# Extendable raclette grill for eight

**Who and why**
- For households that cook raclette for guests a few times a year and store the grill in a cupboard.
- A mains table grill in two heated halves. It stays compact when shut and pulls apart on the table, so that people at both sides can reach it and there is room to serve between the halves.

**What it must do**
- Eight small pans under the heat, each holding at least 60 ml.
- Two grilling surfaces, each at least 165 mm square inside its rim.
- Storage inside the body for eight spatulas.
- A loose serving tray, flat for at least 130 mm each way.
- Everything that touches food comes off for washing.

**Limits**
- Length: 510 mm shut, 750 mm open, cord aside.
- Depth with pans in place: 440 mm. Height: 155 mm.
- Mass: 3.6 kg without the cord.

**Loads and use**
- Each grilling surface carries 20 N of food, plus a hand pressing with 50 N, 80 mm to the side of its middle.
- The halves stay shut against 15 N and open with no more than 40 N a half. Fully open, they withstand a pull of 200 N.
- Fat and melted cheese will be spilt inside. None may reach live parts.

**Power and standards**
- 230 V, earthed CEE 7/7 plug, 1,100 to 1,500 W, so that it can share a household circuit.
- IEC 60335-1 and 60335-2-9.

**Business**
- 60,000 a year.
- Works cost: 24 euros or less.
- The maker is a mid-sized appliance firm. It and its regular suppliers do die casting, wire work, plastics and rubber moulding, enamelling, sheet-metal pressing, machining, welding, coating, glass and final assembly. Electrical parts are bought with approvals.

# The design

**What the brief comes down to**

Heat, fat and wiring share a body under 155 mm high, and that body has to slide apart. The worst plate load is a 50 N press 80 mm off the middle. A plate held at its sides, 104 mm out, puts 50 × 184/208 = 44 N on the near side, or 22 N on each of two supports. Food and the plate's weight add about 6 N. I size each support for 35 N.

**Decisions**

1. **Pans in two rows.** A 60 ml pan 12 mm deep is about 70 mm square, or 76 mm with a lip. Eight in one row take 610 mm, and 510 mm is allowed. So each half has four pans, two drawn from the front and two from the back. The bowls are 83 x 80 x 12.5 mm.

2. **A trough joins the halves.** Two steel tubes, 12 x 1 mm and 330 mm long, would guide them but add about 0.18 kg, and the spatulas and cable would still need a box. A moulded trough is guide, box and cable duct in one. Its compartment is 184 x 168 mm. Eight spatulas lie in it head to tail, and its lid is the serving tray. Each half moves 100 mm, which opens a gap of 204 mm for the 194 mm lid.

3. **One narrow rail guides each half.** A push at a corner acts about 113 mm off the centre line. With friction of 0.3, a guide shorter than 2 × 0.3 × 113 = 68 mm jams. Only 61 mm of the trough stays in a half when open, so its sides can't guide. They get 1 mm of play. A 24 mm rail on the centre line, with 0.2 mm of play a side, keeps 120 mm engaged.

4. **A leaf spring holds both ends of the travel.** It sits in the rail and drops into grooves 100 mm apart. The 35° flank resists opening, with an estimated 14 N from a 0.75 mm leaf; the 12° flank lets the half close more easily. A 0.6 mm leaf would give 7 N, as the force grows with the cube of the thickness, and off its feet the grill would stay shut against at most 7 + 7 = 14 N. Lugs on the trough meet bosses in the shell at full travel.

5. **Posts stand between the pans.** At the outer corners only 6.5 mm is left between pan lip and deck edge. Between two pans there are 27 mm, enough for a 25 mm post at front and back. Posts and spine are one bent strip of 2 mm stainless steel.

6. **Rods carry the plate.** Two 5 mm rods are welded across each spine, with their axes 6 mm inside the posts, so the load goes almost straight down. At 35 N, 90 mm from the spine's edge, the stress is 3,150 N·mm / 12.3 mm³ = 257 MPa. That calls for cold-drawn 304 wire. A 4 mm rod would see 500 MPa.

7. **Pressed plates.** A 1.5 mm aluminium pressing, 208 mm square, weighs about 0.25 kg. A casting with 3 mm walls would weigh twice that and use twice the metal. Mass and cost both choose the pressing. Pans, decks and lid are aluminium too. In steel they would add 0.66 kg, 0.40 for the pans, 0.16 for the decks and 0.10 for the lid, and the grill would weigh 4.3 kg. At 0.6 and 0.8 mm, decks and lid are about as stiff as steel ones of 0.4 and 0.6 mm; the 0.8 mm pans have a third of a steel pan's stiffness.

8. **One 650 W heater a half, and no thermostat.** The two run in parallel: 1,300 W / 230 V = 5.7 A. Each is about 780 mm of 6.5 mm tube, or 4 W/cm² over the whole sheath. One two-pole switch for the whole grill and a 216 °C fuse in each half cost less than adjustable control. The temperature levels off where losses equal input.

9. **No hot metal touches the shell.** Deck, bridge and heat shield are clamped to glass-filled PPS carriers. Their legs stand at least 33 mm from the hot screws, centre to centre, and the deck's field hangs 1.5 mm above the shell. The shield hangs 9.5 mm below the deck, with the wires under it.

10. **Phenolic shells.** Shut, the shell rims at the seam face both heaters and reach an estimated 160 to 194 °C. Glass-filled PBT lasts at about 130 °C. Mineral-filled phenolic doesn't soften, so it takes the shells; PBT serves for the cooler bottom covers.

11. **Spills leave before they reach the terminals.** The deck's rim bead is 3.1 mm high. The heater and earth holes lie on a 5 mm plinth, so a spill runs over the bead first. Screw holes lie lower; what seeps through them falls into the shell's well and leaves by two drain tubes.

12. **Feet that grip and glide.** Silicone pads under the outer feet grip the table. The bare inner feet glide. The middle feet stand 0.6 mm clear, so that the pads bear.

13. **A bar holds the pans down.** A pan can rock 0.3 mm before the handle's heels land on the deck's bead. An estimated 0.26 N on the handle's tip would then still tip an empty steel pan over, and only some 0.02 N an aluminium one. So a stainless bar, 24 mm wide, stands between the rows, riveted to the 4 mm pan stop. It reaches 4 mm over the inner lips and lies 2 mm above them, so the handle's tip can sink about 2.5 mm. A pan is clear of the bar before it has to rise over the bead.

**How the pieces are made at 60,000 a year**

- Shells: compression-moulded phenolic, one of them with side cores for the switch and cord openings. They need draft, cored bosses and even walls.
- Trough, duct cover, bottom covers, carriers, clamps and spatulas: injection moulded with a straight pull. One cover and one carrier fit both halves, which saves moulds.
- Pan handles: injection-moulded phenolic, riveted, so no thread or snap is loaded.
- Plates, pans, decks and lid: blanked, drawn, trimmed, and pierced or notched, with generous radii. Plates, pans and lid are PTFE coated.
- Bridges, pan bars, shields and springs: progressive dies, one thickness each.
- Rods: cranked wire, resistance welded to the bridge. Pads: pressed silicone.
- Bought: heaters, fuses, switch, terminal blocks, cord and plug, silicone-sheathed link cable, screws and rivets.

**Assembly: hot top first, then the slide**

1. Weld the rods to the bridge and hook in the heater.
2. Rivet the pan bar to the deck, and fit earth stud and carriers; screw the heater's flange to the plinth.
3. Rivet the fuse to the shield. Screw shield, carriers and deck to the bridge, and wire this top on the bench.
4. Pass its wires through the shell, lower it into its seats and screw it on from below.
5. Fit terminal blocks, switch and cord guard; connect them.
6. Lay the link cable in the trough. Fit duct cover, springs, spatulas and lid.
7. Lower both halves over the trough, turn everything over, connect the link cable, clamp the cables, and fit covers and pads.
8. Test travel, earth, insulation and power. Rivet the handles to the pans, then add pans and plates.

**Check against the brief**

- Pans: met, eight of about 75 ml.
- Grilling surface: met, about 185 mm square inside the rim.
- Spatulas: met, eight stored.
- Tray: met, about 169 x 153 mm flat. A knob in the middle would leave only some 70 mm clear on either side, so there is none: a finger hollow in the trough's front edge, 40 mm wide and clear of the link cable behind, lets the lid be lifted by its rim.
- Washing: missed. Plates, pans, spatulas and lid lift out, but cheese can touch the riveted pan bar, so its fixing must be changed to let it come off.
- Length: met, 461 mm shut and 661 mm open, over the switch.
- Depth: met, 394 mm over the handles. Height: met, 136.5 mm.
- Mass: missed by a little, about 3.62 kg before the heater switches. The model gives 3.45 kg of pieces without the plug, and link cable and wires, which count, add 0.1 kg. But it takes the shells at 1.4 g/cm³ and the trough at 1.36. Mineral-filled phenolic has about 1.7, which adds 0.13 kg on some 450 cm³; PP-GF30 has 1.13, which takes off 0.06 kg. Walls of 1.5 mm instead of 2 mm in trough and bottom covers would save some 0.13 kg, and rods of 6 mm would add 0.06 kg, which leaves 0.05 kg for the switches. Whether the aluminium pans, decks and lid are stiff enough when hot is to be tested.
- Plate loads: missed by calculation. The rods' 257 MPa suits drawn wire, but welding softens it to a yield of some 210 MPa at the spine, and heat lowers that further. So the rods must be thicker: at 6 mm they would see 149 MPa, still to be checked against the weld's strength when hot. The plate softens when its coat is baked, so it has to be tested.
- Slide force: to be tested; estimated 14 N from the spring, 10 N from the feet and 7 N from the runners under the trough, or 31 N to open a half. Off its feet, the grill stays shut against 14 + 7 = 21 N.
- 200 N pull: to be tested. Each lug takes 100 N at about 4 MPa, but the phenolic bosses they strike are brittle, and the bending stress in these has to be worked out before release.
- Spills: to be tested.
- Power: met, 1,300 W. Plug: met, CEE 7/7. Both IEC standards: to be tested.
- Cost: not costed. Pressed plates, no thermostat and shared moulds serve it.

**Weak spots still open**

- The seam rims may pass the 170 °C or so that the phenolic grade stands for long. The aluminium decks carry more heat to their edges than steel ones would, which may add to it. The heater switches described next must prevent this. A first sample must show temperatures, warp, impact strength and screw hold.
- The lid reaches an estimated 75 to 100 °C while shut in, so the halves are pulled apart cold. Guests won't wait for that, so safe opening is missed: each half needs a switch that lets it heat only when fully out. This rules out grilling while shut. It spares the seam rims too, so a sample must show whether the shells still need phenolic.
- The pan bar stands on the thin deck. A sample must show how far the deck bends when a hand rests on a pan's handle. The bar also reaches 1 mm over the bowls, so cheese heaped at their inner edge can catch on it, and it can only be wiped in place.
- The plates have gutters but no drain.

**Next, as the model below has no heater switches, thicker rods, removable pan bar or thinner walls yet**

1. Work out the heater switches, which hold up its release: their place, how the trough works them at full travel, their rating for the heat there, and their wiring.
2. Thicken the rods, change the pan bar's fixing so that it comes off, and work out the stress in the bosses that stop the slide.
3. Thin the walls of trough and bottom covers, then weigh and cost it all; a first sample needn't wait for this, but the release must.

design.py (build123d, millimetres) builds the pieces and their assembly, and ends with product, the parts list, where each made piece names the folder of its shop programs. Its other words: bodies: what moves as one, the first standing still; joins: how the copies of a body hold; joints: a tree, each at 0 in the pose drawn; after: joints that move first; holds_by: the pair that keeps a setting, or hand, or load; loose: taken away before the rest moves; stops: copies that meet at the end of a range; cables: drawn only; order: each copy with the way it comes from, and how far; show: about six seconds of the product at work; set: formed after fitting; bends: pressed aside as the other moves; carries: the load of its use; yearly: how many are made in a year; spec: the ratings, loads, sizes and flows of such a product. Part 1 of 2:

FILE: design.py
"""Extendable raclette grill for eight: two heated units that slide apart on a storage trough."""
from math import asin, cos, degrees, radians, sin, tan

from build123d import *


# Layout. Heights are above the table; x and y of a unit's pieces are from the unit's middle. Sizes are those of the
# right unit: the left one has its shell, cover, block and clamp mirrored, and the same pieces above the shell.
UNIT, SEAM = 226, 4
MID = (UNIT + SEAM) / 2
TRAVEL = 100  # each unit
WALL, RIB, PLAY, DRAFT = 2, 1.6, 0.3, 1

# Trough: a flat top with the compartment sunk in, and a skirt along each side
TROUGH_L, TROUGH_W, TROUGH_Z0, TROUGH_Z1 = 326, 194, 7, 45.5
SIDE_GAP, TOP_GAP = 1, 0.8  # wide, for the mouldings' scatter: only the narrow rails guide
RAIL_X0, RAIL_X1, RAIL_W, RAIL_Z, RAIL_PLAY = 102, 222, 24, 51, 0.2  # 120 stays in a unit when it is pulled out
BOX_L, BOX_W, BOX_R, FLOOR_Z = 184, 168, 10, TROUGH_Z0 + WALL  # compartment
SILL_X, SILL_H = 105, 1.5  # sill and bulkhead, which shut the mouth of a unit when it is pulled out
LUG_Y = 106.5  # stop lugs
DUCT_SCREW, DUCT_Z = (99, 78), 35.5  # the link cable lies on the duct cover, behind the compartment
FINGER = (40, 16)  # width and depth of the hollow in the front edge, by which the lid is lifted

# Shell
SHELL_Z0, SHELL_Z1, SHELL_DRAFT, SHELL_R, SEAM_R = 14, 68, 1.5, 18, 3
ROOF_Z, TRACK_Z = TROUGH_Z1 + SILL_H + TOP_GAP, RAIL_Z + TOP_GAP  # the roof over the trough, and the track in it for the rail
WELL, WELL_R, WELL_Z = 204, 12, ROOF_Z + WALL  # wiring well under the deck
UPSTAND_T, UPSTAND_H, UPSTAND_GAP = 1.2, 1.5, 1.2  # reaches up into the deck's bead without touching it
SEAT_D, SEAT_TOP, SOCKET_DEPTH = 10.6, 54, 1.5  # seats for the deck carriers
DRAIN, DRAIN_D = (96, 82), 3.5  # tubes from the well down through the cover
BOSS_D, PILOT_D, PILOT_DEPTH, CLEAR_D, CORE_D = 6.4, 2.4, 12.5, 3.2, 3.4  # for 2.9 mm thread-forming screws
SHELL_PILOT_D, SHELL_THINNEST = 2.6, 1.2  # phenolic takes a wider pilot; its thinnest wall lies over the detent grooves
SWITCH_Y, SWITCH_Z, SWITCH_CUT = -42, 32, (13, 19.2)  # rocker cut-out 19.2 x 13 in the end wall, beside where the hand pushes
CORD_X, CORD_Z, CORD_D, GUARD_D = 70, 28, 7, 10  # cord entry in the back wall
CLAMP_PITCH, CLAMP_T, SADDLE, GRIP, TOOTH_H = 15, 4, 6, 5, 1.5  # a tooth kinks the cable between two ribs, SADDLE apart and GRIP above it
LINK_CLAMP, CORD_CLAMP, WING_CLAMP = (63, -78, 90), (CORD_X, 78, 0), (151, 67, 0)  # x, y and turn; the last is in the trough
BLOCK_X, BLOCK_Y, BLOCK_Z, POLE_PITCH = 80, 36, 39, 14  # terminal block
WIRE_HOLE, WIRE_HOLE_D = (60, BLOCK_Y), 12  # in a collar as high as the seats
LINK_LOOP = ((134, 17), (111, -28), (126, -73))  # 203 of link cable hangs in one bow under each wing, bent to R 33 at the least

# Bottom cover
COVER_Z0, COVER_Z1 = 4.5, SHELL_Z0 + WALL
INNER_FOOT, MID_FOOT, OUTER_FOOT = (-75, 104.5), (10, 86), (81, 93)
INNER_FOOT_D, MID_FOOT_D, OUTER_FOOT_D, FOOT_BORE = 11, 9.5, 13, 6.6
FOOT_CLEAR_D = 3.6  # ISO 273 coarse, since cover and shell shrink differently
MID_FOOT_Z = 0.6  # clear of the table, so that the pads bear
PAD_D, PAD_T = 11.5, 1.5
STEM_H, STEM_RINGS, RING_D, RING_R = 5, (1.8, 3.6), 7.5, 0.6
RUNNER, RUNNER_L = (-49, 96), 118  # ribs on which the trough's skirts slide, as far as the middle feet
VENT, VENTS, VENT_PITCH = (86, 62), 5, 6
GATE_GAP = 1.2  # the outer end carries the gate, and stands back from the shell so that its vestige is free
COVER_END = UNIT / 2 - WALL - GATE_GAP

# Detent spring, in the rail: the steep tail holds the unit shut, the flat arm holds it open
LEAF_T, LEAF_W, LEAF_R, ARM_ANGLE, TAIL_ANGLE = 0.75, 16, 3.6, 12, 35
LEAF_NOSE, LEAF_TAIL, LEAF_SCREWS, LEAF_END, GROOVE = 120, 5, (160, 168), 174, 1.6
LEAF_Z = TROUGH_Z1 + LEAF_T  # top of its root
LEAF_ARM = (TRACK_Z + GROOVE - LEAF_Z) / tan(radians(ARM_ANGLE))

# Lid
LID_T, LID_L, LID_W, LID_R, LID_DEPTH = 0.8, 194, 190, 8, 8
LID_BOWL = (BOX_L - 2, BOX_W - 2)  # its sloping wall centres the lid in the compartment
LID_Z = TROUGH_Z1 + LID_T
SPATULAS, SPATULA_L, SPATULA_W, SPATULA_T, SPATULA_PITCH = 8, 130, 27, 3, 21.5

# Deck, its carriers and the heat shield. No hot metal touches the shell
DECK, DECK_R, DECK_T, BEAD_H, BEAD_W = 218, 17, 0.6, 3.1, 5
AIR_GAP, EDGE_GAP = 1.5, 0.7  # above the shell: under the field, and under the bead's edge
DECK_UNDER = SHELL_Z1 + AIR_GAP
DECK_Z = DECK_UNDER + DECK_T
RECESS, RECESS_DEPTH = (82, 80), 1  # one for each pan
PAN_STOP, PAN_STOP_H = (190, 17), 4  # rib between the rows of pans
PLINTH, PLINTH_Y, PLINTH_H = (30, 56), 52, 5  # higher than the bead, so that a spill runs over before it reaches the heater's holes
PLINTH_Z = DECK_Z + PLINTH_H
DECK_SCREW, DIMPLE_D, DIMPLE_DEPTH = (80, 96), 7.6, 1.2  # near each corner; sunk, since the pans pass over them
CARRIER_Y, CARRIER_Z, CARRIER_LEG, POST_BOSS_D = 90, 60, 40, 8
WEB_Y, WEB_Z0, WEB_Z1 = 97.5, 56, 67.5
SHIELD_L, SHIELD_W, SHIELD_T, SHIELD_R, SHIELD_LEG = 180, 191, 0.5, 1, 4.5
SHIELD_WINDOW, SHIELD_WINDOW_Y, SHIELD_CLEAR = (28, 42), 47, 8
SHIELD_Z = CARRIER_Z - SHIELD_T
EARTH_Y, EARTH_D, EARTH_TAG = 38, 4.5, (6, 19)  # the tag reaches down through the shield

# Bridge, rods and heater
ROD_D, ROD_L, ROD_Y, ROD_Z = 5, 223, 82, 123
CRANK_X, CRANK, CRANK_R = 98, 10, 7.5  # each rod is cranked at 45 degrees inside the skirt
BRIDGE_T, BRIDGE_R, BRIDGE_W, POST_W, POST_Y, SHOULDER_Z = 2, 2, 28, 25, 100, 107
BRIDGE_Z = ROD_Z - ROD_D / 2
POST_FOOT, POST_SLOT, POST_SCREW, COLLAR_H = 16, (8, 6, 4), (6.5, CARRIER_Y), 1.2
HOOK_W, HOOK_L, HOOK_GAP, HOOK_PLAY, HOOK_WINDOW, BRIDGE_PILOT = 8, 9, 3, 0.6, 24, 5  # hook lanced from the spine
TUBE_D, LOOP_X, LOOP_R, WAIST_X, LEG_X, LEG_R = 6.5, 62, 20, 38, 7, 14
LOOP_Y, TUBE_Z = 3 * LOOP_R, BRIDGE_Z - BRIDGE_T - HOOK_PLAY - TUBE_D / 2
HOOK_Y = -LOOP_Y - TUBE_D / 2 - BRIDGE_R - BRIDGE_T
FLANGE, FLANGE_T, GASKET_T, FLANGE_NUT = 25, 1.5, 0.5, 5
FLANGE_SCREWS, LEG_HOLE, PIN_Z, TAB_L = (LOOP_Y - 9, LOOP_Y + 9), 7, 64, 6
M3, M3_CLEAR, WASHER_T = 3, 3.4, 0.5
RIVET_D, RIVET_HEAD, RIVET_HOLE = 3, (5.2, 1.2), 3.2
# The fuse hangs on the cool side of the shield, far from the heater's legs: 145 to 170 C in use, and it holds 190 C for good
FUSE_Y, FUSE_RIVET, FUSE_D, FUSE_L, CLIP_T = -40, -50, 6, 22, 0.5

# Grill plate
PLATE, PLATE_R, PLATE_T, PLATE_Z, SKIRT, RIM = 208, 10, 1.5, 136, 22.5, 7.5
FLOOR_DEPTH, CROWN_R = 3.2, 1100  # the floor's depth at its middle, and the radius of its arch
RIBS, RIB_PITCH, RIB_R, RIB_H, RIB_Y = 14, 12.2, 3.6, 1.6, 84
PIP, PIP_R, PIP_H = (99.7, 88), 4, 0.5
NOTCH_W, NOTCH_Z = 7, ROD_Z + ROD_D / 2 + 0.05  # with room for the coat

# Pan and handle, from the middle of the bowl's rim
PAN_X, PAN_Y, PAN_T, BOWL, BOWL_R, PAN_DEPTH, LIP = 58, 51, 0.8, (83, 80), 8, 12.5, 3
PAN_Z = DECK_Z - RECESS_DEPTH + PAN_T + PAN_DEPTH
TANG_W, TANG_END, TANG_R, EAR = 28, -105, 12, 5.5
TANG_RIB_W, TANG_RIB_Y, TANG_RIB_H = 12, -50, 2
JOGGLE_Y, JOGGLE, JOGGLE_R, TANG_RIVET = -69, 6, 5, -88
SEAT_Z = TANG_RIB_H - JOGGLE  # where the handle bears on the rib
HANDLE_W, HANDLE_ROOT, HANDLE_TIP, HANDLE_TOP, HANDLE_T = 34, -79, -146, 3.5, 5.5
SOCKET_END, SOCKET_Z = -109, DECK_Z + BEAD_H + PLAY - PAN_Z
HEEL_Y, HEEL_T = -54, 2.5  # two heels reach over the deck's bead, and land on it if the pan tips
LEDGE_W, RIVET_GRIP = 4.5, 6
GUARDS, GUARD_T = ((-101, 7), (-108, 4.5)), 2.2  # place, height
RIDGES, RIDGE_Y, RIDGE_PITCH, RIDGE_W = 9, -120, 2.7, 20

# Bar between the rows, riveted to the pan stop. It reaches over the pans' inner lips, so that they can't tip over
BAR_T, BAR_R, BAR_W, BAR_X, BAR_GAP, BAR_FOOT = 0.6, 1, 24, 75, 2, (12, 10)
BAR_Z, BAR_RIVET = DECK_Z + PAN_STOP_H, BAR_X + 6.5

SIDES = (-1, 1)
DOWN = Rot(180, 0, 0)
BASE = (Align.CENTER, Align.CENTER, Align.MIN)


def slope(angle):
    return tan(radians(angle))


def pair(x, y):
    return [(x, -y), (x, y)]


def four(x, y):
    return pair(-x, y) + pair(x, y)


def drafted(sketch, z0, z1, angle=DRAFT):
    """The sketch at z0, drawn to z1 and narrowing on the way (widening, if the angle is negative)."""
    with BuildPart() as body:
        extrude(Pos(0, 0, z0) * sketch, abs(z1 - z0), dir=(0, 0, z1 - z0))
        draft(body.faces() - body.faces().filter_by(Axis.Z), Plane((0, 0, z0), z_dir=(0, 0, z1 - z0)), angle)
    return body.part


def rounded(x, y, r, at=(0, 0)):
    with BuildSketch() as outline, Locations(at):
        Circle(r) if 2 * r > x - 0.01 else RectangleRounded(x, y, r) if r else Rectangle(x, y)
    return outline.sketch


def peg(d, tip, root, angle=0.5):
    """A boss or core pin, d across at its tip."""
    plane = Plane((0, 0, tip), z_dir=(0, 0, root - tip))
    return Solid.make_cone(d / 2, d / 2 + abs(root - tip) * slope(angle), abs(root - tip), plane)


def boss(tip, root, pilot=PILOT_D):
    """A screw boss with its pilot hole."""
    depth = min(PILOT_DEPTH, abs(root - tip))
    return peg(BOSS_D, tip, root) - peg(pilot - 0.2, tip + (depth if root > tip else -depth), tip)


def place(x, y, turn):
    return Pos(x, y) * Rot(0, 0, turn)


def core(tip, back):
    """Hollows a tall boss from the face at its back."""
    return peg(CORE_D, tip + (PILOT_DEPTH + WALL) * (1 if back > tip else -1), back)


def level(part, z):
    return part.edges().filter_by_position(Axis.Z, z - 0.01, z + 0.01)


def dent(part, size, r, at, z, depth, angle, radii, under):
    """Presses a pocket (a bump, if depth is negative) into the face at z, for the surface that lies `under` the sheet's top."""
    way = 1 if depth > 0 else -1
    grow = way * under * (1 - sin(radians(angle))) / cos(radians(angle))
    with BuildPart() as tool:
        add(drafted(rounded(size[0] + 2 * grow, size[1] + 2 * grow, r + grow, at), z - under, z - under - depth, angle))
        fillet(level(tool, z - under - depth), radii[1] + way * under)
    with BuildPart() as pressed:
        add(part)
        add(tool.part, mode=Mode.SUBTRACT if depth > 0 else Mode.ADD)
        fillet([e for e in level(pressed, z - under) if tool.part.distance_to(e @ 0.5) < 0.01], radii[0] - way * under)
    return pressed.part


def strip(points, t, r, width):
    """Bent strip along a line of (x, z) corners; its metal lies to the right of the line, and r is the inside radius."""
    with BuildPart() as bent:
        with BuildSketch(Plane.XZ):
            with BuildLine() as line:
                corners = [Vector(p) for p in points]
                ways = [(b - a).normalized() for a, b in zip(corners, corners[1:])]
                sides = [Vector(w.Y, -w.X) for w in [ways[0], *ways, ways[-1]]]
                middle = [p + (a + b) * (t / 2 / (1 + a.dot(b))) for p, a, b in zip(corners, sides, sides[1:])]
                FilletPolyline(*middle, radius=r + t / 2)
            trace(line.line, t)
        extrude(amount=width / 2, both=True)
    return bent.part


# Mouldings

def shell_outline(inset):
    with BuildSketch() as outline:
        Rectangle(UNIT - 2 * inset, UNIT - 2 * inset)
        fillet(outline.vertices().group_by(Axis.X)[-1], SHELL_R - inset)
        fillet(outline.vertices().group_by(Axis.X)[0], SEAM_R - inset / 2)
    return outline.sketch


def well_outline(inset):
    return rounded(WELL - 2 * inset, WELL - 2 * inset, WELL_R - inset)


CARRIER_LEGS = four(CARRIER_LEG, CARRIER_Y)
LEG_Z = SEAT_TOP - SOCKET_DEPTH
DRAIN_TUBE = DRAIN_D + 2 * RIB


def shell_form():
    """The shell as seen from above, with the well sunk in."""
    with BuildPart() as form:
        add(drafted(shell_outline(0), SHELL_Z0, SHELL_Z1, SHELL_DRAFT))
        fillet(level(form, SHELL_Z1), 1.2)
        add(drafted(well_outline(WALL), WELL_Z, SHELL_Z1, -DRAFT), mode=Mode.SUBTRACT)
        fillet(level(form, WELL_Z), 1)
        # In the well: the ridge over the track, seats for the carriers, the wire hole's collar, and drains
        add(drafted(rounded(WELL, RAIL_W + 2 * (RAIL_PLAY + WALL), 0), TRACK_Z + GROOVE + SHELL_THINNEST, WELL_Z, -DRAFT))
        with Locations(CARRIER_LEGS):
            add(peg(SEAT_D, SEAT_TOP, WELL_Z, DRAFT))
            add(peg(BOSS_D + PLAY, LEG_Z, SEAT_TOP, 10), mode=Mode.SUBTRACT)
        with Locations(WIRE_HOLE):
            add(peg(WIRE_HOLE_D + 2 * RIB, SEAT_TOP, WELL_Z, DRAFT))
            add(peg(WIRE_HOLE_D, ROOF_Z, SEAT_TOP), mode=Mode.SUBTRACT)
        with Locations(pair(*DRAIN)):
            add(peg(DRAIN_D, SHELL_Z0, WELL_Z), mode=Mode.SUBTRACT)
    return form.part


def on_wall(along, z, turn):
    """A place on the shell's leaning outside, z pointing out: the end wall (turn 0) or the back (turn 90)."""
    return Rot(0, 0, turn) * Pos(UNIT / 2 - (z - SHELL_Z0) * slope(SHELL_DRAFT), along, z) * Rot(0, 90 - SHELL_DRAFT, 0) * Rot(0, 0, 90)


SWITCH_AT, GUARD_AT = on_wall(SWITCH_Y, SWITCH_Z, 0), on_wall(-CORD_X, CORD_Z, 90)
CLAMP_Z = CORD_Z - CORD_D / 2
BLOCK_SCREWS = [(BLOCK_X, BLOCK_Y + s * POLE_PITCH / 2) for s in SIDES]
CASE_SCREWS = pair(*INNER_FOOT) + pair(*OUTER_FOOT)


def add_saddle(at, roof, pilot=PILOT_D):
    """Two bosses for a cable clamp, and the two ribs that it kinks the cable between, hanging from a wall at z = roof."""
    with Locations(at):
        with GridLocations(0, SADDLE, 1, 2):
            add(drafted(rounded(CLAMP_PITCH, RIB, 0), CLAMP_Z + TOOTH_H + GRIP, roof, -0.5))
        with GridLocations(CLAMP_PITCH, 0, 2, 1):
            add(boss(CLAMP_Z, roof, pilot))
            add(core(CLAMP_Z, roof + WALL), mode=Mode.SUBTRACT)


def shell(clamps):
    """What both shells share, drawn for the right one."""
    ceiling, form = SHELL_Z1 - WALL, shell_form()
    with BuildPart() as part:
        add(form)
        room = drafted(shell_outline(WALL), SHELL_Z0, ceiling, SHELL_DRAFT) - drafted(well_outline(0), ROOF_Z, ceiling, -DRAFT)
        add(room, mode=Mode.SUBTRACT)
        fillet(level(part, ceiling), 0.5)
        fillet([e for e in level(part, ROOF_Z) if e.geom_type == GeomType.LINE], 1.2)
        with BuildSketch(Plane.XY.offset(SHELL_Z1)):  # upstand, against what runs under the deck's edge
            for inset, mode in (UPSTAND_GAP, Mode.ADD), (UPSTAND_GAP + UPSTAND_T, Mode.SUBTRACT):
                RectangleRounded(DECK - 2 * inset, DECK - 2 * inset, DECK_R - inset, mode=mode)
        extrude(amount=UPSTAND_H)
        # Opening for the trough, track for its rail, and the detent grooves for shut and open
        opening = TROUGH_W + 2 * (SIDE_GAP + (TROUGH_Z1 - TROUGH_Z0) * slope(DRAFT))
        add(drafted(rounded(12, opening, 0, (-UNIT / 2, 0)), ROOF_Z, SHELL_Z0, -0.5), mode=Mode.SUBTRACT)
        add(drafted(rounded(UNIT, RAIL_W + 2 * RAIL_PLAY, 0, (-3 * WALL, 0)), ROOF_Z, TRACK_Z, 0.5), mode=Mode.SUBTRACT)
        with BuildSketch(Plane.XZ), Locations([(LEAF_NOSE - MID - x, TRACK_Z) for x in (0, TRAVEL)]):
            Polygon((-GROOVE / slope(TAIL_ANGLE), 0), (GROOVE / slope(ARM_ANGLE), 0), (0, GROOVE), align=None)
        extrude(amount=LEAF_W / 2 + 2, both=True, mode=Mode.SUBTRACT)
        # Bosses for the cover, cored from above; the inner two are also the stops of the slide
        for foot, root, top in (INNER_FOOT, ceiling, SHELL_Z1), (OUTER_FOOT, ROOF_Z, WELL_Z):
            with Locations(pair(*foot)):
                add(boss(COVER_Z1, root, SHELL_PILOT_D))
                add(core(COVER_Z1, top), mode=Mode.SUBTRACT)
        for x, y in pair(INNER_FOOT[0], INNER_FOOT[1] + 4.7):
            add(drafted(rounded(1.2, 4.4, 0, (x, y)), COVER_Z1 + 1, ceiling, -0.5) & room)
        # Saddles for the cables, bosses for the terminal block, drain tubes, and sunk seats for the carriers' screws
        for clamp in clamps:
            add_saddle(place(*clamp), ROOF_Z, SHELL_PILOT_D)
        with Locations(BLOCK_SCREWS):
            add(boss(BLOCK_Z, ROOF_Z, SHELL_PILOT_D))
        for at in pair(*DRAIN):
            add(Pos(at) * peg(DRAIN_TUBE, SHELL_Z0, ROOF_Z) & form)
        with Locations(CARRIER_LEGS):
            add([peg(FOOT_BORE, LEG_Z - WALL, ROOF_Z), peg(CLEAR_D, LEG_Z, LEG_Z - WALL)], mode=Mode.SUBTRACT)
    return part.part


def side_holes():
    """The switch cut-out and the hole for the cord guard."""
    with BuildPart() as switch, Locations(SWITCH_AT):
        Box(*SWITCH_CUT, 2 * WALL + 0.2)
    with BuildPart() as cord, Locations(GUARD_AT):
        Cylinder(GUARD_D / 2, 2 * WALL + 0.2)
    return [switch.part, cord.part]


def make_switch_shell():
    front, back, z = CORD_CLAMP[1] + SADDLE / 2, UNIT / 2 - WALL, CORD_Z + GUARD_D / 2 + WALL
    with BuildPart() as part:
        add(shell([LINK_CLAMP, CORD_CLAMP]))
        # A rib above the cord leads its pull from the saddle into the back wall
        add(drafted(rounded(RIB, back - front, 0, (CORD_X, (back + front) / 2)), z, SHELL_Z1 - WALL, -0.5) & shell_form())
        fillet([e for e in part.edges(Select.NEW) if e.center().Z > z + 1], RIB / 2)
        add(side_holes(), mode=Mode.SUBTRACT)
    return part.part


def make_plain_shell():
    with BuildPart() as part:
        add(mirror(shell([LINK_CLAMP]), Plane.YZ, mode=Mode.PRIVATE))
    return part.part


def channel(wall):
    """The cover's channel where it meets the flange: its inside (wall 0) or its outside. Its outer end stops the trough."""
    flare = (SHELL_Z0 - TROUGH_Z0) * slope(DRAFT)
    x0, x1 = -UNIT / 2 + PLAY + wall, TROUGH_L / 2 - MID + flare + wall
    return rounded(x1 - x0, TROUGH_W + 2 * (SIDE_GAP + flare + wall), 0, ((x0 + x1) / 2, 0))


def cover_form():
    """The outside of the cover's channel."""
    with BuildPart() as form:
        add(drafted(channel(WALL), SHELL_Z0, COVER_Z0))
        fillet(level(form, COVER_Z0).sort_by(Axis.X)[1:], 2)
    return form.part

def make_bottom_cover():
    floor = COVER_Z0 + WALL
    with BuildPart() as part:
        with BuildSketch(Plane.XY.offset(SHELL_Z0)):
            add(shell_outline(WALL + PLAY))
            split(bisect_by=Plane.YZ.offset(COVER_END), keep=Keep.BOTTOM)
        extrude(amount=WALL)
        add(cover_form())
        for foot, d, z0, z1 in (INNER_FOOT, INNER_FOOT_D, 0, SHELL_Z0), (MID_FOOT, MID_FOOT_D, MID_FOOT_Z, COVER_Z0), (OUTER_FOOT, OUTER_FOOT_D, PAD_T, SHELL_Z0):
            with Locations(pair(*foot)):
                add(peg(d - 0.4, z0, z1, DRAFT))
        fillet(level(part, 0) + level(part, MID_FOOT_Z) + level(part, PAD_T), 1)
        add([drafted(channel(0), SHELL_Z0, floor), drafted(channel(0), SHELL_Z0, COVER_Z1, -DRAFT)], mode=Mode.SUBTRACT)
        # Runners, cored feet with the screws inside, vents, and holes for the drains
        with Locations([(x, y, floor) for x, y in pair(*RUNNER)]):
            Box(RUNNER_L, 5, TROUGH_Z0 - floor, align=BASE)
        with Locations(pair(*MID_FOOT)):
            add(peg(MID_FOOT_D - 2 * WALL - 0.4, MID_FOOT_Z + WALL, floor, DRAFT), mode=Mode.SUBTRACT)
        with Locations(CASE_SCREWS):
            add(peg(FOOT_BORE, SHELL_Z0, 0), mode=Mode.SUBTRACT)
            Cylinder(FOOT_CLEAR_D / 2, COVER_Z1, align=BASE, mode=Mode.SUBTRACT)
        with BuildSketch(Plane.XY.offset(SHELL_Z0)):
            with Locations(pair(*VENT)), GridLocations(0, VENT_PITCH, 1, VENTS):
                SlotOverall(26, 2.5)
            with Locations(pair(*DRAIN)):
                Circle(DRAIN_TUBE / 2 + SIDE_GAP)
        extrude(amount=WALL, mode=Mode.SUBTRACT)
    return part.part


def make_foot_pad():
    with BuildPart() as part:
        Cylinder(PAD_D / 2, PAD_T, align=BASE)
        fillet(level(part, 0), 0.8)
        Cylinder(FOOT_BORE / 2, PAD_T + STEM_H, align=BASE)  # hollow stem, whose rings are tight in the foot
        chamfer(level(part, PAD_T + STEM_H), 0.6)
        with Locations([(0, 0, PAD_T + z) for z in STEM_RINGS]):
            Torus(RING_D / 2 - RING_R, RING_R)
        add(peg(3, PAD_T + 1, PAD_T + STEM_H, 2), mode=Mode.SUBTRACT)
    return part.part

def box_form(wall):
    """The compartment: its inside (wall 0) or its outside."""
    with BuildPart() as form:
        add(drafted(rounded(BOX_L + 2 * wall, BOX_W + 2 * wall, BOX_R + wall), TROUGH_Z1, FLOOR_Z - wall))
        fillet(level(form, FLOOR_Z - wall), 1 + wall)
    return form.part


WING_Z = TROUGH_Z1 - WALL  # underside of the trough's top
DUCT_FRONT, DUCT_BACK = BOX_W / 2 + WALL, TROUGH_W / 2 - WALL
DUCT_MID, DUCT_W = (DUCT_FRONT + DUCT_BACK) / 2, DUCT_BACK - DUCT_FRONT - PLAY


def make_trough():
    stop = MID + INNER_FOOT[0] + TRAVEL + BOSS_D / 2 + (TROUGH_Z1 - COVER_Z1) * slope(0.5)
    front, back = 1 - TROUGH_W / 2, DUCT_FRONT - 2 * PLAY
    with BuildPart() as part:
        add(drafted(rounded(TROUGH_L, TROUGH_W, 0), TROUGH_Z0, TROUGH_Z1, -DRAFT))
        add(drafted(rounded(TROUGH_L + 10, TROUGH_W - 2 * RIB, 0), TROUGH_Z0, WING_Z, 0.5), mode=Mode.SUBTRACT)
        add(box_form(WALL))
        fillet([e for e in level(part, WING_Z) if abs(e.center().X) < TROUGH_L / 2 - 1], 0.6)
        add(box_form(0), mode=Mode.SUBTRACT)
        fillet(part.faces().sort_by(Axis.Z)[-1].inner_wires()[0].edges(), 1)
        for s in SIDES:  # what the units hide
            # Bulkhead from the front skirt to the duct, and the sill above it
            add(drafted(rounded(RIB, back - front, 0, (s * SILL_X, (back + front) / 2)), TROUGH_Z0, WING_Z, -0.5))
            add(drafted(rounded(WALL, TROUGH_W, 0, (s * SILL_X, 0)), TROUGH_Z1, TROUGH_Z1 + SILL_H))
            # Rail, which runs on past the wing, with a pocket and two bosses for the detent spring
            rail = rounded(RAIL_X1 - RAIL_X0, RAIL_W, 3, (s * (RAIL_X0 + RAIL_X1) / 2, 0))
            add([drafted(rail, TROUGH_Z1, WING_Z), drafted(rail, TROUGH_Z1, RAIL_Z, 0.5)])
            pocket = rounded(RAIL_X1 - RAIL_X0 - 2 * WALL, RAIL_W - 2 * WALL, 1, (s * (RAIL_X0 + RAIL_X1) / 2, 0))
            add(drafted(pocket, TROUGH_Z1, RAIL_Z, -0.5), mode=Mode.SUBTRACT)
            with Locations([(s * x, 0) for x in LEAF_SCREWS]):
                add(peg(BOSS_D, TROUGH_Z1 - 11, WING_Z))
                add(peg(PILOT_D - 0.2, TROUGH_Z1 - 10, TROUGH_Z1), mode=Mode.SUBTRACT)
            # Saddle for the link cable, and a boss for the duct cover
            add_saddle(Pos(s * WING_CLAMP[0], WING_CLAMP[1]), WING_Z)
            add(Pos(s * DUCT_SCREW[0], DUCT_SCREW[1]) * boss(DUCT_Z, WING_Z))
        with BuildSketch(Plane.XY.offset(TROUGH_Z1)), Locations(four((stop + TROUGH_L / 2 - 1) / 2, (LUG_Y + DUCT_BACK + 1) / 2)):  # stop lugs
            Rectangle(TROUGH_L / 2 - 1 - stop, LUG_Y - DUCT_BACK - 1)
        extrude(amount=SILL_H, both=True)
        hollow = rounded(FINGER[0], 14, 0, (0, -DUCT_FRONT - 8.5))  # for a finger under the lid's front rim
        add(drafted(hollow, TROUGH_Z1 - FINGER[1], TROUGH_Z1 + 1, -DRAFT), mode=Mode.SUBTRACT)
    return part.part


def make_duct_cover():
    x, y = DUCT_SCREW
    with BuildPart() as part:
        with BuildSketch(Plane.XY.offset(DUCT_Z)) as outline:
            add(rounded(2 * SILL_X + 4, DUCT_W, 0, (0, DUCT_MID)))
            with Locations([(s * x, (y - 5 + DUCT_MID) / 2) for s in SIDES]):
                Rectangle(9, DUCT_MID - y + 5)
            fillet([v for v in outline.vertices() if v.Y < y], 3)
            with Locations((-x, y), (x, y)):
                Circle(CLEAR_D / 2, mode=Mode.SUBTRACT)
        extrude(amount=-WALL)
        for s in SIDES:  # tongues that close the bulkheads under the cable
            add(drafted(rounded(WALL, DUCT_W - PLAY, 0, (s * SILL_X, DUCT_MID)), DUCT_Z - WALL, TROUGH_Z0, 0.5))
    return part.part


def make_cord_clamp():
    with BuildPart() as part:
        add(drafted(rounded(CLAMP_PITCH + 9, 8, 3.5), 0, CLAMP_T))
        add(drafted(rounded(CLAMP_PITCH - BOSS_D - 2 * PLAY, RIB, 0), 0, -TOOTH_H, 10))
        with GridLocations(CLAMP_PITCH, 0, 2, 1):
            add(peg(CLEAR_D, CLAMP_T, 0), mode=Mode.SUBTRACT)
    return part.part


def make_deck_carrier():
    """Holds a post, one edge of the deck and the shield clear of the shell. Its hot screws and its cool ones are apart."""
    length, top = 2 * DECK_SCREW[0], CARRIER_Z + WALL
    front, back = CARRIER_Y - POST_BOSS_D / 2 - 1, DECK_SCREW[1] + BOSS_D / 2 + PLAY
    with BuildPart() as part:
        add(drafted(rounded(length + BOSS_D + 2, back - front, 2, (0, (back + front) / 2)), CARRIER_Z, top))
        for z in WEB_Z0, WEB_Z1:
            add(drafted(rounded(length - BOSS_D / 2, WALL, 0, (0, WEB_Y)), CARRIER_Z, z, 0.5))
        for (x, y), d, hole, tip in (POST_SCREW, POST_BOSS_D, M3_CLEAR, DECK_UNDER), (DECK_SCREW, BOSS_D, PILOT_D, DECK_UNDER - DIMPLE_DEPTH):
            with Locations((-x, y), (x, y)):
                add(peg(d, tip, top))
                add(peg(hole, CARRIER_Z, tip), mode=Mode.SUBTRACT)
        with Locations([(s * CARRIER_LEG, CARRIER_Y) for s in SIDES]):
            add(peg(BOSS_D, LEG_Z, CARRIER_Z))
            add(peg(PILOT_D, top - 1, LEG_Z), mode=Mode.SUBTRACT)
    return part.part


def make_spatula():
    tip, neck, grip = SPATULA_L / 2, 12, 7
    with BuildPart() as part:
        with BuildSketch() as outline:
            side = [(SPATULA_W / 2, tip), (SPATULA_W / 2, tip - 28), (grip, neck), (grip, -tip)]
            Polygon(*side[::-1], *[(-x, y) for x, y in side], align=None)
            fillet(outline.vertices().filter_by_position(Axis.Y, 0, tip - 1), 25)
            fillet(outline.vertices().group_by(Axis.Y)[0], grip - 1)
            fillet(outline.vertices().group_by(Axis.Y)[-1], 3)
        extrude(amount=SPATULA_T, taper=2)
        with BuildSketch(Plane.YZ):  # scraping edge
            Polygon((tip, 0.9), (tip, SPATULA_T), (tip - 25, SPATULA_T), align=None)
        extrude(amount=SPATULA_W, both=True, mode=Mode.SUBTRACT)
    return part.part


HANDLE_PARTING, RIVET_Z = HANDLE_TOP - HANDLE_T, SEAT_Z - PAN_T + RIVET_GRIP


def make_pan_handle():
    with BuildPart() as part:
        with BuildSketch(mode=Mode.PRIVATE) as outline:
            add(rounded(HANDLE_W, HANDLE_ROOT - HANDLE_TIP, 0, (0, (HANDLE_ROOT + HANDLE_TIP) / 2)))
            fillet(outline.vertices().group_by(Axis.Y)[0], 3.5)
            fillet(outline.vertices().group_by(Axis.Y)[-1], 1)
        add(drafted(outline.sketch, HANDLE_PARTING, HANDLE_TOP))
        fillet(level(part, HANDLE_TOP), 0.6)
        add(drafted(rounded(HANDLE_W, HANDLE_ROOT - SOCKET_END, 1, (0, (HANDLE_ROOT + SOCKET_END) / 2)), HANDLE_PARTING, SOCKET_Z))
        for y, height in GUARDS:  # finger guards
            guard = drafted(rounded(HANDLE_W - 1.5, GUARD_T, 0, (0, y)), HANDLE_TOP, HANDLE_TOP + height, 2)
            add(guard.fillet(4.2, level(guard, HANDLE_TOP + height).filter_by(Axis.Y)))
        with BuildSketch(Plane.XY.offset(HANDLE_TOP)):  # triangle of grip ridges
            for i in range(RIDGES):
                with Locations((0, RIDGE_Y - i * RIDGE_PITCH)):
                    SlotOverall(RIDGE_W * (1 - i / (RIDGES + 0.5)), 1.4)
        extrude(amount=0.4)
        # Underneath: hollow grip, the seat that keys the tang and bears on its rib and both flats, the heels, and the rivet's hole
        add(drafted(rounded(HANDLE_W - 5, SOCKET_END - HANDLE_TIP - 3, 2, (0, (SOCKET_END + HANDLE_TIP + 2) / 2)), HANDLE_PARTING, HANDLE_TOP - 2.5), mode=Mode.SUBTRACT)
        for width, z in (TANG_W + 2 * PLAY, -JOGGLE), (TANG_W - 2 * LEDGE_W, SEAT_Z):
            add(drafted(rounded(width, -2 * (TANG_END - 1), 0), z, SOCKET_Z, -DRAFT), mode=Mode.SUBTRACT)
        for s in SIDES:
            heel = rounded(HEEL_T, HEEL_Y - HANDLE_ROOT + 6, 1, (s * (HANDLE_W - HEEL_T) / 2, (HEEL_Y + HANDLE_ROOT - 6) / 2))
            add(drafted(heel, HANDLE_PARTING, SOCKET_Z))
        with Locations((0, TANG_RIVET)):
            add([peg(RIVET_HOLE, RIVET_Z, SEAT_Z), peg(RIVET_HEAD[0] + 1, RIVET_Z, HANDLE_TOP, DRAFT)], mode=Mode.SUBTRACT)
    return part.part


# Pressings. Each *_form is the solid below a surface that lies `under` the sheet's top; the sheet is what lies between two.

def plate_form(under):
    top, hollow = PLATE_Z - under, PLATE - 2 * RIM + 1.3 * under
    axis = Axis((0, 0, PLATE_Z - FLOOR_DEPTH - CROWN_R), (1, 0, 0))
    with BuildPart() as crown:  # the floor is arched from front to back
        with BuildSketch(Plane.YZ):
            with BuildLine():
                sag = CROWN_R - under - ((CROWN_R - under) ** 2 - PLATE ** 2 / 4) ** 0.5
                arc = ThreePointArc((-PLATE / 2, top - FLOOR_DEPTH - sag), (0, top - FLOOR_DEPTH), (PLATE / 2, top - FLOOR_DEPTH - sag))
                Polyline(arc @ 1, (PLATE / 2, 0), (-PLATE / 2, 0), arc @ 0)
            make_face()
        extrude(amount=PLATE / 2, both=True)
    with BuildPart() as pocket:
        add(drafted(rounded(hollow, hollow, 9 + 0.65 * under), top, top - 10, 24))
        add(crown.part, mode=Mode.SUBTRACT)
        fillet(pocket.faces().sort_by(Axis.Z).filter_by(GeomType.CYLINDER)[0].edges(), 1.6 + under)
    with BuildSketch(Plane.XZ) as section:
        Circle(RIB_R - under)
    with BuildPart() as rib:  # follows the arch, with a round nose at each end
        half, lift = degrees(asin(RIB_Y / CROWN_R)), Pos(0, 0, PLATE_Z - FLOOR_DEPTH + RIB_H - RIB_R)
        revolve((lift * section.sketch).rotate(axis, -half), axis, 2 * half)
        for s in SIDES:
            add((lift * Rot(90 * s, 0, 0) * Solid.make_sphere(RIB_R - under, angle1=0)).rotate(axis, s * half))
    with BuildPart() as form:
        with BuildSketch(Plane.XY.offset(top)):
            RectangleRounded(PLATE - 2 * under, PLATE - 2 * under, PLATE_R - under)
        extrude(amount=under - SKIRT)
        fillet(level(form, top), 3 - under)
        add(pocket.part, mode=Mode.SUBTRACT)
        fillet(form.faces().sort_by(Axis.Z)[-1].inner_wires()[0].edges(), 3 - under)
        with GridLocations(RIB_PITCH, 0, RIBS, 1):
            add(rib.part.transform_geometry(Matrix()))  # as a spline surface
        floor = form.faces().filter_by(GeomType.CYLINDER).sort_by(SortBy.AREA)[-1]
        fillet([edge for wire in floor.inner_wires() for edge in wire.edges()], 1.2 + under)
        with Locations([(x, y, PLATE_Z + PIP_H - PIP_R) for x, y in four(*PIP)]):
            Sphere(PIP_R - under, arc_size1=30, align=None)
    return form.part


def make_grill_plate():
    with BuildPart() as part:
        add(plate_form(0))
        add(plate_form(PLATE_T), mode=Mode.SUBTRACT)
        with BuildSketch(Plane.YZ), Locations([(y, NOTCH_Z - SKIRT / 2) for y in (-ROD_Y, ROD_Y)]):  # notches for the rods
            SlotOverall(SKIRT, NOTCH_W, rotation=90)
        extrude(amount=PLATE, both=True, mode=Mode.SUBTRACT)
    return part.part


def slab(size, under):
    """Flat stock for a form, with the sheet's top at z = 0."""
    return Solid.make_box(*size, 25 - under, Plane((-size[0] / 2, -size[1] / 2, -25)))


def pan_form(under):
    bowl = dent(slab((130, 320), under), BOWL, BOWL_R, (0, 0), 0, PAN_DEPTH, 12, (2.6, 3), under)
    joggled = dent(bowl, (70, 76), 14, (0, JOGGLE_Y - 38), 0, JOGGLE, 45, (JOGGLE_R, JOGGLE_R), under)
    top, crest, end = TANG_RIB_H - under, TANG_RIB_W / 2 - TANG_RIB_H - under * slope(22.5), TANG_END - 24
    with BuildSketch(Plane.XZ) as half:
        Polygon((0, top - 2.6), (crest + 2.6, top - 2.6), (crest, top), (0, top), align=None)
        fillet(half.vertices().sort_by_distance((crest, top))[0], 1.8 - under)
    with BuildPart() as rib:  # runs down the joggle and on past the tang's end, so that the tang has no flat hinge
        with BuildLine(Plane.YZ) as path:
            FilletPolyline((TANG_RIB_Y, 0), (JOGGLE_Y, 0), (JOGGLE_Y - JOGGLE, -JOGGLE), (end, -JOGGLE), radius=JOGGLE_R)
        sweep(Pos(0, TANG_RIB_Y) * (half.sketch + half.sketch.mirror(Plane.YZ)), path.line)
        for y, z, turn in (TANG_RIB_Y, 0, 0), (end, -JOGGLE, 180):
            add(Pos(0, y, z) * Rot(0, 0, turn) * revolve(half.sketch, Axis.Z, 180, mode=Mode.PRIVATE))
    with BuildPart() as form:
        add(joggled)
        add(rib.part)
        fillet(form.edges(Select.NEW), 1 + under)
    return form.part


def pan_outline():
    """The lip, scalloped between the tang and an ear at each front corner."""
    x, y = BOWL[0] / 2 + LIP, BOWL[1] / 2 + LIP
    side = [(TANG_W / 2, TANG_END, 3), (TANG_W / 2, -y, TANG_R), (x - 2 * EAR, -y, 8), (x - EAR, -y - EAR, 3), (x, -y - EAR, 3), (x, y, BOWL_R + LIP)]
    corners = side + [(-u, v, r) for u, v, r in side[::-1]]
    with BuildSketch() as outline:
        Polygon(*[corner[:2] for corner in corners], align=None)
        for u, v, r in corners:
            fillet(outline.vertices().sort_by_distance((u, v))[0], r)
    return outline.sketch


def make_pan():
    with BuildPart() as part:
        add(pan_form(0))
        add(pan_form(PAN_T), mode=Mode.SUBTRACT)
        with BuildSketch():
            add(pan_outline())
            with Locations((0, TANG_RIVET)):
                Circle(RIVET_HOLE / 2, mode=Mode.SUBTRACT)
        extrude(amount=20, both=True, mode=Mode.INTERSECT)
    return part.part


def deck_form(under):
    """The sheet's top is at z = 0 in the field."""
    with BuildPart() as block:
        with BuildSketch(Plane.XY.offset(BEAD_H - under)):
            RectangleRounded(DECK - 2 * under, DECK - 2 * under, DECK_R - under)
        extrude(amount=-15 + under)
        fillet(level(block, BEAD_H - under), 2.6 - under)
    form = dent(block.part, (DECK - 2 * BEAD_W,) * 2, DECK_R - BEAD_W, (0, 0), BEAD_H, BEAD_H, 35, (2.4, 1.2), under)
    for at in four(PAN_X, PAN_Y):
        form = dent(form, RECESS, 7, at, 0, RECESS_DEPTH, 70, (3, 3), under)
    for at in four(*DECK_SCREW):
        form = dent(form, (DIMPLE_D, DIMPLE_D), DIMPLE_D / 2, at, 0, DIMPLE_DEPTH, 35, (1, 0.8), under)
    form = dent(form, PAN_STOP, 7, (0, 0), 0, -PAN_STOP_H, 25, (1.6, 2), under)
    return dent(form, PLINTH, 8, (0, PLINTH_Y), 0, -PLINTH_H, 25, (1.2, 1.6), under)


DECK_HOLES = [*[((*at, 0), M3_CLEAR) for at in four(*POST_SCREW)], *[((*at, -DIMPLE_DEPTH), CLEAR_D) for at in four(*DECK_SCREW)],
              *[((x, LOOP_Y, PLINTH_H), LEG_HOLE) for x in (-LEG_X, LEG_X)], *[((0, y, PLINTH_H), M3_CLEAR) for y in FLANGE_SCREWS],
              ((0, EARTH_Y, PLINTH_H), EARTH_D), *[((x, 0, PAN_STOP_H), RIVET_HOLE) for x in (-BAR_RIVET, BAR_RIVET)]]


def make_deck():
    with BuildPart() as part:
        add(deck_form(0))
        add(deck_form(DECK_T), mode=Mode.SUBTRACT)
        with BuildSketch(Plane.XY.offset(SHELL_Z1 + EDGE_GAP - DECK_Z)):
            RectangleRounded(DECK + 2, DECK + 2, DECK_R)
            RectangleRounded(DECK - 2 * BEAD_W, DECK - 2 * BEAD_W, DECK_R, mode=Mode.SUBTRACT)
        extrude(amount=-15, mode=Mode.SUBTRACT)
        for at, d in DECK_HOLES:
            with Locations(at):
                Hole(d / 2, 2)
    return part.part


def lid_form(under):
    return dent(slab((LID_L + 30, LID_W + 30), under), LID_BOWL, 12, (0, 0), 0, LID_DEPTH, 30, (2.4, 3), under)


def make_lid():
    with BuildPart() as part:
        add(lid_form(0))
        add(lid_form(LID_T), mode=Mode.SUBTRACT)
        with BuildSketch():
            RectangleRounded(LID_L, LID_W, LID_R)
        extrude(amount=20, both=True, mode=Mode.INTERSECT)
        rims = [face.outer_wire() for face in part.faces().filter_by(Axis.Z).sort_by(Axis.Z)[-2:]]
        fillet([edge for rim in rims for edge in rim.edges()], 0.2)  # deburring before the coat rounds the rim, so that it doesn't cut
    return part.part


# Strip and wire

def make_pan_bar():
    """Drawn from the top of the pan stop."""
    x, (foot, width) = BAR_X, BAR_FOOT
    top = PAN_Z + BAR_GAP + BAR_T - BAR_Z
    with BuildPart() as part:
        add(strip([(-x - foot, BAR_T), (-x, BAR_T), (-x, top), (x, top), (x, BAR_T), (x + foot, BAR_T)], BAR_T, BAR_R, BAR_W))
        with BuildSketch():  # the legs and feet are narrower, and stand between the lips
            add(rounded(2 * x - 8, BAR_W, 2))
            add(rounded(2 * (x + foot), width, 2))
            with Locations((-BAR_RIVET, 0), (BAR_RIVET, 0)):
                Circle(RIVET_HOLE / 2, mode=Mode.SUBTRACT)
        extrude(amount=20, both=True, mode=Mode.INTERSECT)
    return part.part

def make_bridge():
    tip = POST_Y - POST_FOOT
    under = TUBE_Z - TUBE_D / 2
    root = HOOK_Y - BRIDGE_R
    with BuildPart() as part:
        frame = [(-tip, DECK_Z), (-POST_Y, DECK_Z), (-POST_Y, BRIDGE_Z), (POST_Y, BRIDGE_Z), (POST_Y, DECK_Z), (tip, DECK_Z)]
        add(strip(frame, BRIDGE_T, BRIDGE_R, BRIDGE_W), rotation=(0, 0, 90))
        with BuildSketch(Plane.XZ), Locations([(s * (POST_W / 2 + 5), SHOULDER_Z / 2) for s in SIDES]):  # the posts are narrower
            RectangleRounded(10, SHOULDER_Z, 1)
        extrude(amount=UNIT, both=True, mode=Mode.SUBTRACT)
        with Locations([(x, y, DECK_Z) for x, y in pair(0, POST_Y)]):  # slot through each foot's bend
            Box(POST_SLOT[0], 2 * POST_SLOT[1], 2 * POST_SLOT[2], mode=Mode.SUBTRACT)
        with Locations([(x, y, DECK_Z) for x, y in four(*POST_SCREW)]):  # extruded collars, tapped M3
            Cylinder((M3 + BRIDGE_T) / 2, BRIDGE_T + COLLAR_H, align=BASE)
            Hole(M3 / 2, BRIDGE_T + COLLAR_H)
        with Locations((0, 0, BRIDGE_Z)):
            Hole(BRIDGE_PILOT / 2, BRIDGE_T)
        with BuildSketch(Plane.XY.offset(BRIDGE_Z)):  # window and hook for the heater
            add(rounded(HOOK_W + 2 * HOOK_GAP, HOOK_WINDOW, 1, (0, root - 2 + HOOK_WINDOW / 2)))
        extrude(amount=-BRIDGE_T, mode=Mode.SUBTRACT)
        hook = [(root - 3, BRIDGE_Z), (HOOK_Y + BRIDGE_T, BRIDGE_Z), (HOOK_Y + BRIDGE_T, under), (HOOK_Y + BRIDGE_T + HOOK_L, under)]
        add(strip(hook, BRIDGE_T, BRIDGE_R, HOOK_W), rotation=(0, 0, 90))
    return part.part


def make_cross_rod():
    """The cranks can't pass the plate's notches, so the plate can't slide off along the rods."""
    side = [(ROD_L / 2, 0), (CRANK_X, 0), (CRANK_X - CRANK, CRANK)]
    with BuildPart() as part:
        with BuildLine() as path:
            FilletPolyline(*[(-x, y) for x, y in side], *side[::-1], radius=CRANK_R)
        with BuildSketch(Plane.YZ.offset(-ROD_L / 2)):
            Circle(ROD_D / 2)
        sweep(path=path.line)
        chamfer([face.edge() for face in part.faces().filter_by(Plane.YZ)], 0.5)
    return part.part


SHIELD_HOLES = [*[(at, M3_CLEAR) for at in four(*POST_SCREW)], *[(at, SHIELD_CLEAR) for at in CARRIER_LEGS], ((0, FUSE_RIVET), RIVET_HOLE)]

def make_heat_shield():
    x, top = SHIELD_L / 2, SHIELD_T
    with BuildPart() as part:
        add(strip([(-x, top - SHIELD_LEG), (-x, top), (x, top), (x, top - SHIELD_LEG)], SHIELD_T, SHIELD_R, SHIELD_W))
        with BuildSketch():
            add(rounded(*SHIELD_WINDOW, 4, (0, SHIELD_WINDOW_Y)))
            for at, d in SHIELD_HOLES:
                with Locations(at):
                    Circle(d / 2)
        extrude(amount=SHIELD_T, mode=Mode.SUBTRACT)
    return part.part


def make_detent_spring():
    nose = TRACK_Z + GROOVE
    line = [(LEAF_NOSE - LEAF_TAIL, nose - LEAF_TAIL * slope(TAIL_ANGLE)), (LEAF_NOSE, nose), (LEAF_NOSE + LEAF_ARM, LEAF_Z), (LEAF_END, LEAF_Z)]
    with BuildPart() as part:
        add(strip(line, LEAF_T, LEAF_R, LEAF_W))
        with Locations([(x, 0, LEAF_Z) for x in LEAF_SCREWS]):
            Hole(CLEAR_D / 2, 1)
    return part.part


# Bought parts

def make_screw(d, length, head, high, point=0.8):
    with BuildPart() as part:
        with BuildSketch(Plane.XZ):
            Polygon((0, -length), (d / 2 - point * d / 2, -length), (d / 2, -length + point * d), (d / 2, 0), (head / 2, 0),
                    (head / 2, 0.55 * high), (head / 3, high), (0, high), align=None)
        revolve(axis=Axis.Z)
    return part.part


def make_ring(outline, bore, high):
    with BuildPart() as part:
        with BuildSketch():
            add(outline)
            Circle(bore / 2, mode=Mode.SUBTRACT)
        extrude(amount=high)
    return part.part


def make_rivet(grip):
    """Semi-tubular: its hollow tail is rolled over, so that the shank doesn't swell and crack a handle."""
    d, h = RIVET_HEAD
    with BuildPart() as part:
        Cylinder(d / 2, h, align=BASE)
        fillet(level(part, h), 0.8)
        with Locations((0, 0, -grip - 0.5)):
            Cylinder(RIVET_D / 2, grip + 0.5, align=BASE)
            Cylinder(0.8 * RIVET_D, 0.5, align=BASE)
            Cylinder(RIVET_D / 2 - 0.5, 1.5, align=BASE, mode=Mode.SUBTRACT)
    return part.part


def make_earth_tag():
    reach, drop = EARTH_TAG
    with BuildPart() as part:
        with BuildSketch():
            Circle(4)
            add(rounded(4.8, reach, 0, (0, -reach / 2)))
            Circle(2.15, mode=Mode.SUBTRACT)
        extrude(amount=0.8)
        with Locations((0, -reach, 0.8 - drop)):  # push-on blade 4.8 x 0.8
            Box(4.8, 0.8, drop, align=BASE)
    return part.part


def make_heater():
    """One serpentine of sheathed tube; its cold ends are brazed into a flange."""
    r = LOOP_R
    with BuildPart() as part:
        with BuildLine() as path:
            FilletPolyline((LEG_X, LOOP_Y, PIN_Z + 7), (LEG_X, LOOP_Y, TUBE_Z), (LOOP_X, LOOP_Y, TUBE_Z), radius=LEG_R)
            for x, y, way, to in (LOOP_X, 2 * r, 1, WAIST_X), (WAIST_X, 0, -1, LOOP_X), (LOOP_X, -2 * r, 1, 0):
                ThreePointArc((x, y + r, TUBE_Z), (x + way * r, y, TUBE_Z), (x, y - r, TUBE_Z))
                Line((x, y - r, TUBE_Z), (to, y - r, TUBE_Z))
        with BuildSketch(Plane.XY.offset(PIN_Z + 7)), Locations((LEG_X, LOOP_Y)):
            Circle(TUBE_D / 2)
        sweep(path=path.line)
        with Locations((LEG_X, LOOP_Y, PIN_Z)):  # terminal pin in its ceramic bead
            Cylinder(1.25, 7, align=BASE)
            with Locations((0, 0, 4)):
                Cylinder(2.75, 3, align=BASE)
            with Locations((0, 0, -TAB_L)):  # push-on tab 4.8 x 0.8, for a flag receptacle
                Box(0.8, 4.8, TAB_L + 1, align=BASE)
        mirror(about=Plane.YZ)
        for size, z, t in (FLANGE - 2, PLINTH_Z, GASKET_T), (FLANGE, PLINTH_Z + GASKET_T, FLANGE_T):  # graphite gasket, and the flange that overhangs it
            extrude(Pos(0, LOOP_Y, z) * rounded(size, size, 3), t)
        with Locations([(0, y, PLINTH_Z) for y in FLANGE_SCREWS]):  # two bushes, tapped M3
            Cylinder(M3, FLANGE_NUT, align=BASE)
            Hole(M3 / 2, FLANGE_NUT)
    return part.part


FUSE_Z = SHIELD_Z - FUSE_D / 2 - 0.3


def make_thermal_fuse():
    with BuildPart() as part:
        with BuildSketch(Plane.XY.offset(SHIELD_Z)):
            add(rounded(9, FUSE_Y - FUSE_RIVET + 10, 1, (0, (FUSE_RIVET + FUSE_Y) / 2)))
            with Locations((0, FUSE_RIVET)):
                Circle(RIVET_HOLE / 2, mode=Mode.SUBTRACT)
        extrude(amount=-CLIP_T)
        with Locations(Pos(0, FUSE_Y, FUSE_Z) * Rot(0, 90, 0)):
            Cylinder(FUSE_D / 2, FUSE_L)
            Cylinder(1.1, FUSE_L + 8)  # its own insulated leads
    return part.part


def make_terminal_block():
    with BuildPart() as part:
        Box(16, 2 * POLE_PITCH + 7.5, 2.5, align=BASE)
        with GridLocations(0, POLE_PITCH, 1, 3):
            Box(16, 7.5, 12, align=BASE)
            with Locations((-8, 0, 7), (8, 0, 7)):
                Cylinder(2, 6, rotation=(0, 90, 0), mode=Mode.SUBTRACT)
        with GridLocations(0, POLE_PITCH, 1, 2):
            Hole(CLEAR_D / 2, 3)
    return part.part


SWITCH_TABS, ROCK = four(3.5, 4.5), 12


def make_switch_body():
    w, h = SWITCH_CUT[0] - 0.1, SWITCH_CUT[1] - 0.1
    with BuildPart() as part:
        Box(15, 21, 2, align=BASE)
        with BuildSketch(Plane.YZ):  # housing, with a barb at each end
            side = [(h / 2, 0), (h / 2, -WALL - 0.05), (h / 2 + 0.5, -WALL - 0.05), (h / 2, -7), (h / 2, -12)]
            Polygon(*side[::-1], *[(-y, z) for y, z in side], align=None)
        extrude(amount=w / 2, both=True)
        with Locations([(x, y, -19) for x, y in SWITCH_TABS]):  # push-on tabs 4.8 x 0.8
            Box(0.8, 4.8, 7, align=BASE)
        Cylinder(8, 10.4, rotation=(0, 90, 0), mode=Mode.SUBTRACT)
    return part.part


def make_switch_rocker():
    with BuildPart() as part:
        with BuildSketch(Plane.YZ):
            Circle(7.9)
            Polygon((-9, 5), (0, 3.2), (9, 5), (9, 9), (-9, 9), align=None, mode=Mode.SUBTRACT)
        extrude(amount=5.1, both=True)
    return part.part


def make_cord_guard():
    r, neck = CORD_D / 2, GUARD_D / 2
    with BuildPart() as part:
        with BuildSketch(Plane.XZ):
            Polygon((r, -WALL - 3), (neck, -WALL - 3), (neck + 0.8, -WALL), (neck, -WALL), (neck, 0), (7.5, 0), (7.5, 2), (6, 2), (4.5, 22), (r, 22), align=None)
        revolve(axis=Axis.Z)
    return part.part


def make_plug():
    """CEE 7/7: pins of 4.8, 19 apart; its earth contacts and guide ribs are left out"""
    with BuildPart() as part:
        with BuildSketch(Plane.XY):
            Polygon((0, 0), (6, 0), (9, 16), (18.4, 28), (18.4, 46), (0, 46), align=None)
        revolve(axis=Axis.Y)
        with Locations([(x, 55.5, 0) for x in (-9.5, 9.5)]):
            Cylinder(2.4, 19, rotation=(90, 0, 0))
    return part.part


# Places
UNITS = [Pos(s * MID, 0) for s in SIDES]
PANS = [unit * Pos(x, y, PAN_Z) * Rot(0, 0, 180 * (y > 0)) for unit in UNITS for x, y in four(PAN_X, PAN_Y)]
CLAMPS = [place(-MID - LINK_CLAMP[0], *LINK_CLAMP[1:]), UNITS[1] * place(*LINK_CLAMP), UNITS[1] * place(*CORD_CLAMP),
          *[place(s * WING_CLAMP[0], *WING_CLAMP[1:]) for s in SIDES]]
PLUG_AT = (150, 270, 18.4)  # on the table behind the grill


def both(points, z):
    """The same places in the left unit and in the right, mirrored."""
    return [Pos(s * (MID + x), y, z) for s in SIDES for x, y in points]


UNDER_PLINTH = PLINTH_Z - DECK_T - WASHER_T
POST_SEATS, FLANGE_SEATS = both(four(*POST_SCREW), SHIELD_Z - WASHER_T), both([(0, y) for y in FLANGE_SCREWS], UNDER_PLINTH)


if __name__ == "__main__":
    plain_shell, switch_shell, cover, pad, trough = make_plain_shell(), make_switch_shell(), make_bottom_cover(), make_foot_pad(), make_trough()
    deck, shield, bridge, rod, plate = make_deck(), make_heat_shield(), make_bridge(), make_cross_rod(), make_grill_plate()
    pan, handle, spatula, spring, clamp = make_pan(), make_pan_handle(), make_spatula(), make_detent_spring(), make_cord_clamp()
